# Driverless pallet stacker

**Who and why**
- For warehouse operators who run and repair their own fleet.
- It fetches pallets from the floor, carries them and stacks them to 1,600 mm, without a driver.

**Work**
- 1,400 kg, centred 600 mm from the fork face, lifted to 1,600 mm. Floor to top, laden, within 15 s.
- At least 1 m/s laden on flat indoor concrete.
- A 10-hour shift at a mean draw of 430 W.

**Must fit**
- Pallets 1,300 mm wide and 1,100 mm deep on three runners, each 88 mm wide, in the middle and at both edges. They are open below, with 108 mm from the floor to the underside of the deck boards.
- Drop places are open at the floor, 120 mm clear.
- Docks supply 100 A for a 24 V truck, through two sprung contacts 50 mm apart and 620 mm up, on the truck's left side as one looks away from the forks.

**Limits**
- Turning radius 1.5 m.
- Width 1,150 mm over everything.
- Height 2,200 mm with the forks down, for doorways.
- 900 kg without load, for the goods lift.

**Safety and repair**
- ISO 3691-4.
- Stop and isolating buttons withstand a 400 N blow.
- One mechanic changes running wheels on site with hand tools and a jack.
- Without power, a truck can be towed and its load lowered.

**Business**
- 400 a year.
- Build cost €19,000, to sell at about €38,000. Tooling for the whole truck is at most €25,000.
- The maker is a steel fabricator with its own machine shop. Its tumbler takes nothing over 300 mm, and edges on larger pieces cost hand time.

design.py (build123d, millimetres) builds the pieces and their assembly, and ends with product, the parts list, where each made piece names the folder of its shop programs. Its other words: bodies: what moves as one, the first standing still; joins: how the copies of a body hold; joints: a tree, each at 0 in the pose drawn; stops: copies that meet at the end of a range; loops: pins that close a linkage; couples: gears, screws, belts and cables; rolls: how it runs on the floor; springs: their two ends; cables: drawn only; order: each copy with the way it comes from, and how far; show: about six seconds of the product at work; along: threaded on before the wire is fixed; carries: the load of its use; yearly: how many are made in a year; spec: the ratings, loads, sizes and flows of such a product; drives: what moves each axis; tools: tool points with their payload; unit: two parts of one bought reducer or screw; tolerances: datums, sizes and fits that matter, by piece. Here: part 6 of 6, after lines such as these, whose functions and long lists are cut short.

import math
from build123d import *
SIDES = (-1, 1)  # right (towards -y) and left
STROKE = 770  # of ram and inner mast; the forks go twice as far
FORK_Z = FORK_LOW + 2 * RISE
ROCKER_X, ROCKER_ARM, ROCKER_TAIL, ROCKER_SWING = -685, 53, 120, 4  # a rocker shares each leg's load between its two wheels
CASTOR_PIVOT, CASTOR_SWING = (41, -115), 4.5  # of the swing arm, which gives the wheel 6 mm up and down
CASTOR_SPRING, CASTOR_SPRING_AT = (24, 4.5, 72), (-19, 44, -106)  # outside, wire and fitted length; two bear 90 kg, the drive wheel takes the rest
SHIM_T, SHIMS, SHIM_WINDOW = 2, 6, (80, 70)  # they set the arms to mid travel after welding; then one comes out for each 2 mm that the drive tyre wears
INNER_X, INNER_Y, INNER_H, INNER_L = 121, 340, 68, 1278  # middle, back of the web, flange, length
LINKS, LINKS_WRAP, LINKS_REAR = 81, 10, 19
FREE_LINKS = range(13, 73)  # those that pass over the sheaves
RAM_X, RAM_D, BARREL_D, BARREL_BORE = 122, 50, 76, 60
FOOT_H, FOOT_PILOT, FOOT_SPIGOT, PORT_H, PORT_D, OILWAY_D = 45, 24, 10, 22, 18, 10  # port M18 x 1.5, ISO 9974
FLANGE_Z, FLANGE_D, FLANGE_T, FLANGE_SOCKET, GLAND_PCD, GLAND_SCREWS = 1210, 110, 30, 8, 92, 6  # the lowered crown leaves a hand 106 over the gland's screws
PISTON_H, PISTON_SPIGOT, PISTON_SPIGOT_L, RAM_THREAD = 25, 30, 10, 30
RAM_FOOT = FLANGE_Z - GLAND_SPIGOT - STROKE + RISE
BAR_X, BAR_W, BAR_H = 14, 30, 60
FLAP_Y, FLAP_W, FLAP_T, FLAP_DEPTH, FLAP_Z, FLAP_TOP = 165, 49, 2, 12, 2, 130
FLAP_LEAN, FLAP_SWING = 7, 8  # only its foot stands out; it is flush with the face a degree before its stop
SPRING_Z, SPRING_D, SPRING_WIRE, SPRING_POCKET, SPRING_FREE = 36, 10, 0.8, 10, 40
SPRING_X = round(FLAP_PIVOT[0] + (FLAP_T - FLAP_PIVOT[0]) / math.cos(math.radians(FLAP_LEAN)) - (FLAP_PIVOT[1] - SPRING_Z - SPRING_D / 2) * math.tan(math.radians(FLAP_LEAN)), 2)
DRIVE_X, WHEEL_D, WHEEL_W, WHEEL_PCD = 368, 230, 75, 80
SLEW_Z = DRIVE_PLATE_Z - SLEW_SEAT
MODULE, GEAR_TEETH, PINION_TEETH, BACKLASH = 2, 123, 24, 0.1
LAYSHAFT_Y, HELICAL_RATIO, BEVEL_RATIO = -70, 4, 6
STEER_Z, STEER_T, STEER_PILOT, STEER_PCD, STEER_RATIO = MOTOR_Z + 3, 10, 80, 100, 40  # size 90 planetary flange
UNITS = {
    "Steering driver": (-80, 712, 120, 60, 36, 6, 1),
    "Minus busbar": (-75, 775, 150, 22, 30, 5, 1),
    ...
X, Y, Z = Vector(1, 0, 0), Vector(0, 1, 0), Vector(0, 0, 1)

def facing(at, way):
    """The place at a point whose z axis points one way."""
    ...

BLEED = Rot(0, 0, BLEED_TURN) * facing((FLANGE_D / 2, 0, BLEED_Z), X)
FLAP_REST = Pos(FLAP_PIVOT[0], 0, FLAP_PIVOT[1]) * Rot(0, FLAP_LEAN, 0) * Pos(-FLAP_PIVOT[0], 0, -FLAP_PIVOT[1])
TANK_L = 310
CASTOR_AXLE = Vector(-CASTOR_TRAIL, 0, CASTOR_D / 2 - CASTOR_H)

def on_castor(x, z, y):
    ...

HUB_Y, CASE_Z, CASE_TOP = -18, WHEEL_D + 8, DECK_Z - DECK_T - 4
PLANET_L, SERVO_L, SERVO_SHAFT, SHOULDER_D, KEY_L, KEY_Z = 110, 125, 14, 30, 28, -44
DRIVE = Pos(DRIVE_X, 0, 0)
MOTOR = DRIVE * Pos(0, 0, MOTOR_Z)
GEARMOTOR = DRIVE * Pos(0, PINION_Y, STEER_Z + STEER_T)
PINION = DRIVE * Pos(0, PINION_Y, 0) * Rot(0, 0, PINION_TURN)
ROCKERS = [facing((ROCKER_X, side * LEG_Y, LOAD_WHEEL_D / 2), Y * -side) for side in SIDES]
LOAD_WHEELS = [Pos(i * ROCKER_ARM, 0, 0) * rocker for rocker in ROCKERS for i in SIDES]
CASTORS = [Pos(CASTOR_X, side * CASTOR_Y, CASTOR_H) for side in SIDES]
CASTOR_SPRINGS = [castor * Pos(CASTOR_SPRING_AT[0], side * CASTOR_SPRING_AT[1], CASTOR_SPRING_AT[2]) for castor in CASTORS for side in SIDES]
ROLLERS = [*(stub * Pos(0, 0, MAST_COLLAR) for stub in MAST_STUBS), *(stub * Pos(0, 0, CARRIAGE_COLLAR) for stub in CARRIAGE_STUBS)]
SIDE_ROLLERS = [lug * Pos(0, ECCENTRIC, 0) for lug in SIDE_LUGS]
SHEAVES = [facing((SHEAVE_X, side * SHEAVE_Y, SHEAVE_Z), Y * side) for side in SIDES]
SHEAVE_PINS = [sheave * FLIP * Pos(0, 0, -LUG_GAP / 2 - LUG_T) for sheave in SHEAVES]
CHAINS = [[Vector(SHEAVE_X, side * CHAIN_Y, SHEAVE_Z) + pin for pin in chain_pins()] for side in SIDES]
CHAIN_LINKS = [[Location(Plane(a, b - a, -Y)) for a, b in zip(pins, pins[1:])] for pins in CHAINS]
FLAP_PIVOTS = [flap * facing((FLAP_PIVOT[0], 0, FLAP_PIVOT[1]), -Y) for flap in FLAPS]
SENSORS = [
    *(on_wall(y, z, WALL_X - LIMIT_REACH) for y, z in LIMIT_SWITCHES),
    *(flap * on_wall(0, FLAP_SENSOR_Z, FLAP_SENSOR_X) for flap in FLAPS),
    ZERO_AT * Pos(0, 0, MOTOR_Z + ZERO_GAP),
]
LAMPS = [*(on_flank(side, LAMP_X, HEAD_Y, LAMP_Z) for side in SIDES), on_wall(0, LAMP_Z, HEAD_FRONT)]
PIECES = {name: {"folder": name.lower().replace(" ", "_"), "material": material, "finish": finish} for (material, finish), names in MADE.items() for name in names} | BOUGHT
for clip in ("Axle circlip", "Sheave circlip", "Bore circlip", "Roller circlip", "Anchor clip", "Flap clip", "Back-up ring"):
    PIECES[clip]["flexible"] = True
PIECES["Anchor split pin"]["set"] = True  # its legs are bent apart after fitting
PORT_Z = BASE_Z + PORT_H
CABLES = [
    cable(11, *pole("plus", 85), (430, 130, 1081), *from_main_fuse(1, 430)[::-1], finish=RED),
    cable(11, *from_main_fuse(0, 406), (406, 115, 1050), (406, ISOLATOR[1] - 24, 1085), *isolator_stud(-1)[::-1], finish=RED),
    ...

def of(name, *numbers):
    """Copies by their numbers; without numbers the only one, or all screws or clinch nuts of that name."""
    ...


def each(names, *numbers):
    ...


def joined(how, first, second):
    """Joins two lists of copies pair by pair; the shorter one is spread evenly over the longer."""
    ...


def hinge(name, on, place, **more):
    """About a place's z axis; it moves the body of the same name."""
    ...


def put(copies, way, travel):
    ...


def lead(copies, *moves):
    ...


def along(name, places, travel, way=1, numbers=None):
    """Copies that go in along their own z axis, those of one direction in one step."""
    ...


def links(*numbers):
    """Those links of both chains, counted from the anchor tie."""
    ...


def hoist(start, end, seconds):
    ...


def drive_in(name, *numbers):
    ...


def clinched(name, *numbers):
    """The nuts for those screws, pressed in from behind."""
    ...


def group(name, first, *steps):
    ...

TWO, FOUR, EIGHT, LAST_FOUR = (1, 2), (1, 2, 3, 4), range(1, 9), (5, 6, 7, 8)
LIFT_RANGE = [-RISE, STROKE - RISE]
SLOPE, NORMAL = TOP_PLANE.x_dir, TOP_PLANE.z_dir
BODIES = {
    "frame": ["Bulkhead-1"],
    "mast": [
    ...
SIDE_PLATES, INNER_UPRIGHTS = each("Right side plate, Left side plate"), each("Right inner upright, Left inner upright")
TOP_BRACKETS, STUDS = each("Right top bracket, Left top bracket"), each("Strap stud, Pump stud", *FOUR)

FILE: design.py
WELDS = [
    # Chassis
    (of("Bulkhead"), [*SIDE_PLATES, *each("Deck, Base tie, Mast tie"), *of("Leg cheek", *FOUR), *each("Outer upright, Post", *TWO)]),
    (STUDS, of("Bulkhead")),
    (of("Mast tie"), [*of("Strap stud", 5, 6), *of("Post", *TWO)]),
    (of("Deck"), [*SIDE_PLATES, *of("Castor stub", *TWO)]),
    (of("Leg plate", 1, 1, 2, 2, 3, 3, 4, 4), of("Leg cheek", 1, 2, 1, 2, 3, 4, 3, 4)),
    (of("Base tie"), of("Leg cheek", 2, 3)),
    (of("Outer upright", *TWO), of("Leg cheek", 1, 4)),
    (of("Outer upright", *TWO), SIDE_PLATES),
    (of("Castor stub", *TWO), of("Castor seat", *TWO)),
    (of("Post tie"), of("Post", *TWO)),
    (of("Console back"), of("Post", *TWO)),
    # Inner mast, crown and cylinder
    (of("Lower tie"), INNER_UPRIGHTS),
    (INNER_UPRIGHTS, of("Mast stub", *FOUR)),
    (of("Crown"), of("Sheave lug", *FOUR)),
    (of("Barrel"), each("Cylinder foot, Cylinder flange")),
    # Carriage
    (of("Carriage face"), [*each("Carriage rim, Anchor bar"), *each("Roller bracket, Heel block, Fork rib, Fork, Flap holder", *TWO)]),
    (of("Cross bar"), of("Roller bracket", *TWO)),
    *((of("Heel block", k), each("Roller bracket, Fork rib", k)) for k in TWO),
    (of("Anchor bar"), of("Roller bracket", *TWO)),
    (of("Roller bracket", *TWO), of("Carriage stub", *FOUR)),
    (of("Roller bracket", *TWO), of("Side roller lug", *FOUR)),
    *((of("Fork", k), [*each("Roller bracket, Fork rib", k), *of("Nose cheek", 2 * k - 1, 2 * k)]) for k in TWO),
    # Bridge
    (of("Bridge foot"), of("Bridge post", *TWO)),
    (of("Head beam"), [*of("Bridge post", *TWO), *each("Head sill, Head arch, Head plate")]),
    (of("Head plate"), each("Head arch, Head sill")),
]
PRESS_FITS = [
    (of("Load wheel", *FOUR), of("Wheel bearing outer ring", *EIGHT)),
    (of("Sheave", *TWO), of("Sheave bearing outer ring", *TWO)),
    (of("Leg cheek", *FOUR), of("Rocker bush", *FOUR)),
    (of("Rocker plate", 1, 2, 1, 2, 3, 4, 3, 4), of("Load axle", 1, 1, 2, 2, 3, 3, 4, 4)),
    (INNER_UPRIGHTS, of("Crown dowel", *TWO)),
    (of("Flap", *TWO), of("Spring seat stud", *TWO)),
    (of("Anchor tie"), of("Tie dowel", *TWO)),
    (of("Deck"), of("Drive dowel", *TWO)),
    (of("Bulkhead"), of("Plate rivet", *FOUR)),
    (of("Electronics plate"), of("Unit nut")),
    (of("Lower cover"), of("Upper cover nut")),
    (TOP_BRACKETS, of("Bracket nut")),
    (TOP_BRACKETS, of("Top nut")),
    (of("Console"), of("Display nut")),
    (of("Head arch"), [*of("Lamp nut", *FOUR), *of("Lidar nut")]),
    (of("Head beam"), [*of("Lamp nut", 5, 6), *of("Hatch nut")]),
    (of("Front scanner guard"), of("Front guard nut")),
]
JOINS = [
    *(join for pair in WELDS for join in joined("weld", *pair)),
    *(join for pair in PRESS_FITS for join in joined("press", *pair)),
    *joined("snap", of("Sheave circlip", *TWO), of("Sheave pin", *TWO)),
    *(join for name in ("Harness eye", "Harness grip") for join in joined("linked", of("Harness spring", *TWO), of(name, *TWO))),
    # Lamps and pendant come from their makers in one piece, however these hold lens, bezel and panel
    *joined("glue", of("Line lamp", 1, 2, 3), of("Line lamp lens", 1, 2, 3)),
    ["Signal lamp stem-1", "Signal lamp lens-1", "glue"],
    *joined("glue", of("Pendant case"), each("Pendant bezel, Pendant panel")),
    ["Console rim-1", "Console back-1", "glue"],
    ["Pendant case-1", "Right side plate-1", "magnet"],
    ["Pallet-1", "Fork-1", "rests"],
    ["Pallet-1", "Fork-2", "rests"],
    ["Carton-1", "Pallet-1", "rests"],
]

JOINTS = [
    {"name": "lift", "type": "slide", "on": "frame", "moves": "mast", "at": [RAM_X, 0, FLANGE_Z], "axis": [0, 0, 1], "range": LIFT_RANGE},
    {"name": "forks", "type": "slide", "on": "mast", "moves": "carriage", "at": [INNER_X, 0, FORK_Z], "axis": [0, 0, 1], "range": LIFT_RANGE},
    hinge("steering", "frame", DRIVE * Pos(0, 0, SLEW_Z), range=[-90, 90]),
    hinge("traction", "steering", facing((DRIVE_X, 0, WHEEL_D / 2), Y)),
    hinge("layshaft", "steering", DRIVE * Pos(0, LAYSHAFT_Y, CASE_Z)),
    hinge("traction rotor", "steering", MOTOR),
    hinge("pinion", "frame", GEARMOTOR),
    hinge("steering rotor", "frame", GEARMOTOR * Pos(0, 0, PLANET_L)),
    *(hinge(f"sheave {k}", "mast", SHEAVES[k - 1]) for k in TWO),
    *(hinge(f"roller {k}", "mast" if k in FOUR else "carriage", ROLLERS[k - 1]) for k in EIGHT),
    *(hinge(f"side roller {k}", "carriage", SIDE_ROLLERS[k - 1]) for k in FOUR),
    *(hinge(f"rocker {k}", "frame", facing(ROCKERS[k - 1].position, Y), range=[-ROCKER_SWING, ROCKER_SWING], holds_by="load") for k in TWO),
    *(hinge(f"load wheel {k}", f"rocker {(k + 1) // 2}", LOAD_WHEELS[k - 1]) for k in FOUR),
    *(hinge(f"castor {k}", "frame", CASTORS[k - 1]) for k in TWO),
    *(hinge(f"castor arm {k}", f"castor {k}", CASTORS[k - 1] * on_castor(*CASTOR_PIVOT, 0), range=[-CASTOR_SWING, CASTOR_SWING], holds_by="load") for k in TWO),
    *(hinge(f"castor wheel {k}", f"castor arm {k}", CASTORS[k - 1] * facing(CASTOR_AXLE, Y)) for k in TWO),
    *(hinge(f"flap {k}", "carriage", FLAP_PIVOTS[k - 1], range=[0, FLAP_SWING]) for k in TWO),
    *(hinge(f"link {k}", f"link {k - 1}" if k - 1 in FREE_LINKS else "frame", CHAIN_LINKS[0][k - 1], range=[-45, 45], limp=True) for k in FREE_LINKS),
]


def wheel_steps(k):
    way, ends = LOAD_WHEELS[k - 1].z_axis.direction, ((2 * k - 1, -1), (2 * k, 1))
    bearings = [put(each("Wheel bearing inner ring, Wheel bearing outer ring", n), way * end, 30) for n, end in ends]
    return group(f"load wheel {k}", of("Load wheel", k), *bearings, put(of("Load axle", k), way, 100), *(put(of("Wheel spacer", n), way * end, 20) for n, end in ends))


def rocker_steps(k):
    way, pair = ROCKERS[k - 1].z_axis.direction, (2 * k - 1, 2 * k)
    return [
        *(wheel_steps(n) for n in pair),
        group(f"rocker {k}", of("Rocker plate", pair[0]), put([f"@load wheel {n}" for n in pair], Y, 20), put(of("Rocker plate", pair[1]), Y, 20)),
        put([f"@rocker {k}"], -X, 240),
        put(of("Rocker pin", k), -way, 140),
        put(of("Axle circlip", k), way, 15),
    ]


def castor_steps(k):
    castor = [*each("Castor plate, Castor fork, Castor arm, Castor wheel", k), *of("Castor spring", 2 * k - 1, 2 * k)]
    shims = [put(of("Castor shim", (k - 1) * SHIMS + n + 1), Z, 10) for n in range(SHIMS)]
    return [group(f"castor {k}", castor, *shims), put([f"@castor {k}"], -Z, 200)]


def sheave_steps(k):
    way = SHEAVES[k - 1].z_axis.direction
    inside = [put(each(names, k), -way, 50) for names in ("Sheave bearing inner ring, Sheave bearing outer ring", "Bore circlip", "Sheave sleeve")]
    return group(f"sheave {k}", of("Sheave", k), *inside, put(of("Sheave spacer", k), way, 20))


def roller_steps(numbers):
    steps = [put(each("Roller inner ring, Roller", k), ROLLERS[k - 1].z_axis.direction, 40) for k in numbers]
    return [*steps, *along("Roller circlip", ROLLERS, 15, numbers=numbers)]


def switch_group(k):
    return group(f"switch {k}", of("Inductive switch", k), put(of("Switch nut", 2 * k - 1), SENSORS[k - 1].z_axis.direction, 60))


def scanner_steps(k):
    return [put(each("Scanner, Scanner window", k), -Z, 30), *drive_in("Scanner screw", 2 * k - 1, 2 * k)]


def both_sides(name, travel, per_side=1):
    return [put(of(name, *range(k * per_side + 1, (k + 1) * per_side + 1)), Y * side, travel) for k, side in enumerate(SIDES)]


ORDER = [
    # Chassis weldment
    {"put": of("Bulkhead")},
    put(of("Mast tie"), X, 30),
    put([*STUDS, *of("Strap stud", 5, 6)], X, 20),
    put(of("Deck"), X, 100),
    put(of("Leg cheek", *FOUR), -X, 100),
    put(of("Leg plate", *FOUR), -X, 1050),
    put(of("Base tie"), Z, 100),
    lead(of("Outer upright", *TWO), Z * 20, -X * 150),
    *(put([plate], Y * side, 100) for plate, side in zip(SIDE_PLATES, SIDES)),
    put(of("Castor stub", *TWO), -Z, 300),
    put(of("Castor seat", *TWO), -Z, 200),
    put(of("Post", *TWO), X, 350),
    put(of("Post tie"), Z, 50),
    put(of("Console back"), X, 100),
    lead(of("Cable gland", 3, 4), Z * 1200),
    lead(of("Cable gland", 5, 6, 7), Z * 40, X * 400),
    put(each("Rating plate, Console rim"), -X, 200),
    put(of("Plate rivet", *FOUR), -X, 200),
    # Running gear
    put(of("Rocker bush", 1, 3), -Y, 20),
    put(of("Rocker bush", 2, 4), Y, 20),
    *(step for k in TWO for step in rocker_steps(k)),
    *(step for k in TWO for step in castor_steps(k)),
    *drive_in("Castor screw"),
    lead(of("Drive dowel", *TWO), Z * 50, X * 350),
    group("drive plate", of("Drive plate"), put(each("Slewing outer ring, Slewing inner ring"), Z, 30), *drive_in("Slewing screw")),
    lead(["@drive plate"], Z * 40, X * 400),

    lead(of("Drive plate screw"), Z * 80, X * 350),
    group(
        "wheel gearbox",
        [*each("Gearbox housing, Gearbox input, Gearbox layshaft, Gearbox output, Gearbox seal"), *each("Gearbox bearing cup, Gearbox bearing cone", *TWO)],
        put(each("Drive wheel, Drive tyre"), Y, 90),
        *drive_in("Wheel screw"),
    ),
    put(["@wheel gearbox"], -Z, 360),
    put(of("Steering gear"), Z, 60),
    *drive_in("Gear screw"),
    put(of("Stop sleeve"), Z, 30),
    *drive_in("Stop screw"),
    put(each("Traction motor case, Traction motor stator, Traction motor rotor, Traction brake, Traction brake disc, Traction encoder"), Z, 90),
    *drive_in("Motor screw"),
    put(of("Turning block"), X, 200),
    *drive_in("Turning block screw"),
    put(of("Steering post", *FOUR), Z, 30),
    group(
        "steering gearmotor",
        each("Steering gearbox, Steering gearbox output, Steering motor case, Steering motor rotor"),
        put(of("Steering plate"), -Z, 70),
        *drive_in("Gearmotor screw"),
        put(of("Pinion key"), PINION.x_axis.direction, 10),
        put(of("Pinion"), -Z, 50),
        put(of("Pinion washer"), -Z, 10),
        *drive_in("Pinion screw"),
        put(of("Inductive switch", 5), Z, 20),
        put(of("Switch nut", 9), Z, 40),
    ),
    put(["@steering gearmotor"], Z, 90),
    *drive_in("Steering screw"),
    *(switch_group(k) for k in TWO),
    put([f"@switch {k}" for k in TWO], -X, 60),
    lead(of("Switch nut", 2), X * 50, -Z * 200),
    put(of("Switch nut", 4), X, 50),
    put([*each("Grommet, Hose grommet"), *of("Cable gland", *TWO)], X, 20),
    *both_sides("Side grommet", 15),
    # Mast
    group(
        "inner mast",
        of("Lower tie"),
        put(INNER_UPRIGHTS, -X, 50),
        *both_sides("Mast stub", 30, 2),
        *drive_in("Plug screw"),
        *both_sides("Wear plug", 20, 2),
        put(of("Crown dowel", *TWO), Z, 20),
        *roller_steps(FOUR),
    ),
    put(["@inner mast"], Z, 1350),
    group("anchor tie", of("Anchor tie"), put(of("Tie dowel", *TWO), X, 25), put(of("Harness eye", *TWO), Z, 15)),
    put(["@anchor tie"], -X, 200),
    *drive_in("Tie screw"),
    *(group(f"anchor {k}", of("Chain anchor", k), put(of("Anchor nut", 2 * k - 1), -Z, 110)) for k in FOUR),
    put(["@anchor 1", "@anchor 2"], Z, 110),
    *(lead(copies, -Z * 70, -X * 300) for copies in (of("Anchor washer", *TWO), of("Anchor nut", 2, 4), of("Anchor jam nut", *TWO))),
    lead(of("Anchor split pin", *TWO), Y * 35, -X * 300),
    group("ram", of("Ram"), put(of("Ram guide"), -Z, 20), *drive_in("Guide screw")),
    group("gland", of("Gland"), put(each("Rod seal, Wiper"), Z, 40), put(of("Back-up ring"), -Z, 50), put(of("Gland O-ring"), -Z, 50)),
    group(
        "cylinder",
        of("Barrel"),
        put(of("Cylinder foot"), -Z, 30),
        put(of("Cylinder flange"), Z, 30),
        put(["@ram"], Z, 800),
        put(["@gland"], Z, 330),
        *drive_in("Gland screw"),
        put(of("Bleed screw"), BLEED.z_axis.direction, 20),
    ),
    put(["@cylinder"], Z, 1450),
    *drive_in("Foot screw"),
    put(of("Burst valve"), -Y, 20),
    put(of("Height encoder"), Z, 30),
    *drive_in("Encoder screw"),
    *(group(f"flap {k}", of("Flap", k), put(of("Spring seat stud", k), -FLAP_REST.x_axis.direction, 15)) for k in TWO),
    *(switch_group(k + 2) for k in TWO),
    group(
        "carriage",
        of("Carriage face"),
        put(of("Flap holder", *TWO), X, 50),
        put(of("Carriage rim"), X, 50),
        put(each("Roller bracket, Fork rib", *TWO), X, 720),
        put([*of("Cross bar"), *of("Heel block", *TWO)], X, 180),
        put(of("Anchor bar"), X, 180),
        *both_sides("Carriage stub", 30, 2),
        *both_sides("Side roller lug", 30, 2),
        put(of("Fork", *TWO), Z, 80),
        put(of("Nose cheek", *FOUR), -Z, 60),
        # Welded and coated; the rest is fitted
        put(["@switch 3", "@switch 4", *of("Flap spring", *TWO)], -X, 60),
        put(of("Switch nut", 6, 8), X, 20),
        put(["@flap 1", "@flap 2"], -X, 60),
        lead(of("Flap washer", *FOUR), Z * 45, X * 250),
        *(lead(of("Flap pin", k), Y * -side * 70, X * 250) for k, side in zip(TWO, SIDES)),
        lead(of("Flap clip", *TWO), Z * 45, X * 250),
        *roller_steps(LAST_FOUR),
        *(put(each("Side roller stud, Side roller", k), -X, 40) for k in FOUR),
        put(of("Side roller washer", *FOUR), X, 25),
        put(of("Side roller nut", *FOUR), X, 25),
        put(of("Fork tip", *TWO), -Z, 30),
        *drive_in("Tip screw"),
        put(of("Tip sensor", *TWO), -X, 70),
        put(["@anchor 3", "@anchor 4"], Z, 110),
        *(put(copies, -Z, 65) for copies in (of("Anchor washer", 3, 4), of("Anchor nut", 6, 8), of("Anchor jam nut", 3, 4))),
        lead(of("Anchor split pin", 3, 4), Y * 28, X * 250),
        put(of("Cable gland", 8, 9, 10), Z, 20),
        put(of("Sensor hub"), X, 60),
        *drive_in("Hub screw"),
        put(of("Pallet camera"), Z, 30),
        *drive_in("Camera screw"),
    ),
    put(["@carriage"], Z, 1350),
    *(sheave_steps(k) for k in TWO),
    group(
        "crown",
        of("Crown"),
        put(of("Sheave lug", *FOUR), -Z, 30),
        put([f"@sheave {k}" for k in TWO], -Z, 100),
        *both_sides("Sheave pin", 100),
        *along("Sheave circlip", SHEAVE_PINS, 15),
        *drive_in("Lug screw"),
        put(of("Wire eye"), -Z, 20),
    ),
    put(each("Spherical washer, Conical seat"), Z, 60),
    put(["@crown"], Z, 150),
    *drive_in("Crown screw"),
    put(of("Ram washer"), Z, 10),
    *drive_in("Ram screw"),
    {"put": links(*range(1, LINKS + 1)), "in_place": "threaded"},
    *(lead(of("Anchor pin", k), Y * -side * 35, Z * 200, -X * 400) for k, side in zip(FOUR, SIDES * 2)),
    lead(of("Anchor clip", *FOUR), Z * 200, -X * 400),
    {"put": of("Harness spring", *TWO), "in_place": "opened"},
    {"put": of("Harness grip", *TWO), "in_place": "threaded"},
    # Hydraulics and electrics
    group(
        "power pack",
        of("Pump manifold"),
        put(of("Oil tank"), -Z, TANK_L),
        *drive_in("Tank screw"),
        put(of("Pump motor"), Z, 30),
        *drive_in("Pump motor screw"),
        put(of("Lowering valve"), X, 30),
        put(of("Pressure sensor"), X, 20),
        put(of("Hose elbow"), Y, 20),
        put(of("Pump plate"), -X, 30),
        *drive_in("Manifold screw"),
    ),
    lead(["@power pack"], X * 60, Z * 1200),
    put(of("Stud nut", 7, 8, 9, 10), X, 20),
    group("charging block", each("Charging block, Plus contact, Minus contact"), put(of("Contact nut", *TWO), -Y, 25)),
    put(["@charging block"], Y, 40),
    *drive_in("Charger screw"),
    put(of("Cable lug", *TWO), -Y, 20),
    put(of("Contact nut", 3, 4), -Y, 20),
    put(of("Charging socket"), Y, 60),
    *drive_in("Socket screw"),
    put(of("Battery"), X, 350),
    put(of("Battery strap", *TWO), X, 350),
    lead(of("Battery clamp"), X * 14, Z * 60, X * 350),
    put(of("Stud nut", *FOUR), X, 20),
    lead(of("Stud nut", 5, 6), X * 20, Z * 100, X * 300),
    group(
        "electronics",
        of("Electronics plate"),
        *clinched("Unit nut"),
        put(of("Sheet grommet", 1), X, 15),
        put(each(", ".join(UNITS)), X, 30),
        *drive_in("Unit screw"),
        put(of("Board standoff", *FOUR, 5), X, 15),
        put(of("Distribution board"), X, 80),
        *drive_in("Board screw"),
        put(of("Harness standoff", *FOUR), X, 20),
        put(of("Stud nut", 11, 12, 13, 14), -X, 20),
        put(of("Panel spacer", *FOUR), -X, 20),
    ),
    put(["@electronics"], X, 350),
    *drive_in("Panel screw"),
    put(of("Harness frame"), X, 200),
    *drive_in("Harness frame screw"),
    put(of("Cable clip"), X, 200),
    *drive_in("Cable clip screw"),
    *(group(f"scanner {k}", of(f"{name} scanner guard"), *scanner_steps(k)) for k, name in zip(TWO, ("Right", "Left"))),
    group("scanner 3", of("Front scanner guard"), *clinched("Front guard nut"), *scanner_steps(3)),
    *(put([f"@scanner {k}"], Y * side, 30) for k, side in zip(TWO, SIDES)),
    *drive_in("Guard screw"),
    # Covers, console and bridge
    group("skirt", of("Skirt"), put(["@scanner 3"], -X, 60), *drive_in("Front guard screw"), put(each("Bumper, Bumper rail"), X, 150), *drive_in("Bumper screw")),
    put(["@skirt"], X, 200),
    *drive_in("Skirt screw"),
    *(group(f"top bracket {k}", [bracket], *clinched("Bracket nut", 2 * k - 1, 2 * k), *clinched("Top nut", 2 * k - 1, 2 * k)) for k, bracket in zip(TWO, TOP_BRACKETS)),
    group(
        "top cover",
        of("Top cover"),
        put([f"@top bracket {k}" for k in TWO], -NORMAL, 70),
        *drive_in("Top screw"),
        *(put(each("Stop button, Stop button head", k), NORMAL, 60) for k in TWO),
        put(of("Isolator"), -NORMAL, 70),
        put(of("Panel nut", *TWO), -NORMAL, 60),
        put(of("Panel nut", 3), NORMAL, 40),
    ),
    lead(["@top cover"], SLOPE * 15, Z * 80, X * 400),
    *drive_in("Bracket screw"),
    group(
        "console",
        of("Console"),
        *clinched("Display nut"),
        put(of("Display"), X, 50),
        *drive_in("Display screw"),
        put(each("Stop button, Stop button head", 3), X, 60),
        put(each("Sounder, Key switch, Reset button, Pendant socket"), X, 60),
        put(of("Panel nut", 4, 5, 6, 7, 8), -X, 60),
    ),
    lead(["@console"], X * 55, Z * 60, X * 300),
    *drive_in("Console screw"),
    put(of("Isolator knob"), NORMAL, 30),
    group("lower cover", of("Lower cover"), *clinched("Upper cover nut")),
    put(["@lower cover"], X, 200),
    *drive_in("Cover screw"),
    put(of("Upper cover"), SLOPE, 250),
    *drive_in("Upper cover screw"),
    lead(of("Aerial", *TWO), -Z * 15, X * 350),
    group("lidar", each("Lidar base, Lidar window, Lidar cap"), put(of("Lidar plate"), -Z, 20), *drive_in("Lidar screw")),
    group("head beam", of("Head beam"), *clinched("Lamp nut", 5, 6), *clinched("Hatch nut")),
    group("head arch", of("Head arch"), *clinched("Lamp nut", *FOUR), *clinched("Lidar nut")),
    group(
        "bridge",
        of("Bridge foot"),
        put(of("Bridge post", *TWO), Z, 30),
        put(["@head beam"], Z, 30),
        put(["@head arch"], Z, 220),
        put(of("Head sill"), -X, 150),
        put(of("Head plate"), -X, 30),
        *drive_in("Arch screw"),
        *(put(each("Lamp yoke, Line lamp, Line lamp lens", k), lamp.z_axis.direction, 30) for k, lamp in enumerate(LAMPS, 1)),
        *drive_in("Yoke screw"),
        *drive_in("Lamp screw"),
        *(put(of("Lamp grommet", k), -lamp.z_axis.direction, 12) for k, lamp in enumerate(LAMPS, 1)),
        put(each("Signal lamp stem, Signal lamp lens"), Z, 15),
        *drive_in("Signal lamp screw"),
        put(of("Lidar grommet", *TWO), Z, 15),
        put(of("Lidar spacer", *FOUR), Z, 20),
        put(["@lidar"], Z, 30),
        *drive_in("Lidar plate screw"),
    ),
    put(["@bridge"], Z, 50),
    *drive_in("Bridge screw"),
    put(of("Head hatch"), -Z, 20),
    *drive_in("Hatch screw"),
    *drive_in("Blanking screw"),
    put(of("Pendant cradle"), -Y, 30),
    *drive_in("Cradle screw"),
    put(each("Pendant case, Pendant bezel, Pendant panel, Pendant stop button, Pendant key, Pendant boot"), Z, 150),
    put(of("Pallet"), -X, 1150),
    put(of("Carton"), Z, 50),
]

product = {
    "name": "Autonomous pallet stacker",
    "yearly": 400,
    "pieces": PIECES,
    "bodies": BODIES,
    "joins": JOINS,
    "joints": JOINTS,
    "tolerances": {"together": [["Anchor tie", "Bulkhead"], ["Anchor tie", "Mast tie"]]},
    "stops": [
        {"joint": "lift", "at": LIFT_RANGE[0], "between": ["Right inner upright-1", "Leg cheek-2"]},
        {"joint": "lift", "at": LIFT_RANGE[1], "between": ["Ram guide-1", "Gland-1"]},
        {"joint": "forks", "at": LIFT_RANGE[0], "between": ["Fork-1", "Leg cheek-1"]},
        *({"joint": f"flap {k}", "at": 0, "between": each("Flap, Flap holder", k)} for k in TWO),
        *({"joint": f"flap {k}", "at": FLAP_SWING, "between": [f"Flap-{k}", "Cross bar-1"]} for k in TWO),
        *({"joint": f"rocker {k}", "at": side * ROCKER_SWING, "between": [f"Rocker plate-{2 * k}", f"Leg plate-{2 * k - (side > 0)}"]} for k in TWO for side in SIDES),
        *({"joint": f"castor arm {k}", "at": side * CASTOR_SWING, "between": each("Castor arm, Castor fork", k)} for k in TWO for side in SIDES),
    ],
    "loops": [{"between": [f"link {FREE_LINKS[-1]}", "carriage"], "at": list(CHAINS[0][FREE_LINKS[-1]]), "axis": [0, 1, 0]}],
    "couples": [
        {"follows": "forks", "drive": "lift", "ratio": 1, "cable": True},
        {"follows": "pinion", "drive": "steering", "ratio": -GEAR_TEETH / PINION_TEETH, "between": ["Pinion-1", "Steering gear-1"]},
        {"follows": "steering rotor", "drive": "pinion", "ratio": STEER_RATIO, "between": ["Steering motor rotor-1", "Steering gearbox output-1"], "unit": True},
        {"follows": "layshaft", "drive": "traction", "ratio": BEVEL_RATIO, "between": ["Gearbox layshaft-1", "Gearbox output-1"], "unit": True},
        {"follows": "traction rotor", "drive": "layshaft", "ratio": -HELICAL_RATIO, "between": ["Gearbox input-1", "Gearbox layshaft-1"], "unit": True},
    ],
    "springs": [
        *(
            {"copy": f"Flap spring-{k}", "from": ["carriage", [BAR_X + SPRING_POCKET, side * FLAP_Y, FORK_Z + SPRING_Z]], "to": [f"flap {k}", [SPRING_X, side * FLAP_Y, FORK_Z + SPRING_Z]]}
            for k, side in zip(TWO, SIDES)
        ),
        *(
            {"copy": f"Castor spring-{k}", "from": [f"castor {(k + 1) // 2}", list(seat.position + Z * CASTOR_SPRING[2])], "to": [f"castor arm {(k + 1) // 2}", list(seat.position)]}
            for k, seat in enumerate(CASTOR_SPRINGS, 1)
        ),
    ],
    "rolls": {
        "along": [1, 0, 0],
        "wheels": [["traction", "Drive tyre-1"], *([f"load wheel {k}", f"Load wheel-{k}"] for k in FOUR), *([f"castor wheel {k}", f"Castor wheel-{k}"] for k in TWO)],
        "driven_by": "traction",
    },
    "drives": [
        {"joint": "lift", "by": ["Barrel-1", "Ram-1"], "rated": 35300, "peak": 39300, "speed": 58, "brake": True},  # 180 and 200 bar; its brake is the check valve
        {"joint": "steering", "by": ["Steering motor case-1", "Steering motor rotor-1"], "rated": 240, "peak": 400, "speed": 84},
        {"joint": "traction", "by": ["Traction motor stator-1", "Traction motor rotor-1"], "rated": 110, "peak": 330, "speed": 750, "brake": True},
    ],
    "tools": [{"on": "Fork-1", "at": [-600, 0, FORK_Z], "payload_kg": 1400}],
    "carries": [{"on": of("Fork", *TWO), "newtons": 13700}],
    "cables": CABLES,
    "order": ORDER,
    "show": [
        {"move": {"traction": -360}, "seconds": 1.5},
        *hoist(0, 42, 2),
        *hoist(42, 0, 1.5),
        {"move": {"traction": 0}, "seconds": 1.2},
        {"move": {"steering": 90}, "seconds": 0.8},
        {"move": {"steering": 0}, "seconds": 0.6},
    ],
    "spec": {
        "grams": 700000,
        "size": [None, None, 1998],
        "volts": 24,
        "watts": 430,  # mean over a shift
        "run_hours": 10,
        "work": [{"drive": "lift", "by": "fluid", "out": "forks", "travel": STROKE, "newtons": 13700, "rated": 35300}],
        "loads": [{"in": "Barrel-1", "bar": 200}, {"joint": "steering", "newton_metres": 240}, {"joint": "traction", "newton_metres": 110}],
        "flows": [{"of": "oil", "bar": 200, "in": [RAM_X, -BARREL_D / 4, PORT_Z], "out": [RAM_X, 0, RAM_FOOT - PISTON_H - 40], "bore": OILWAY_D - 2}],
    },
}
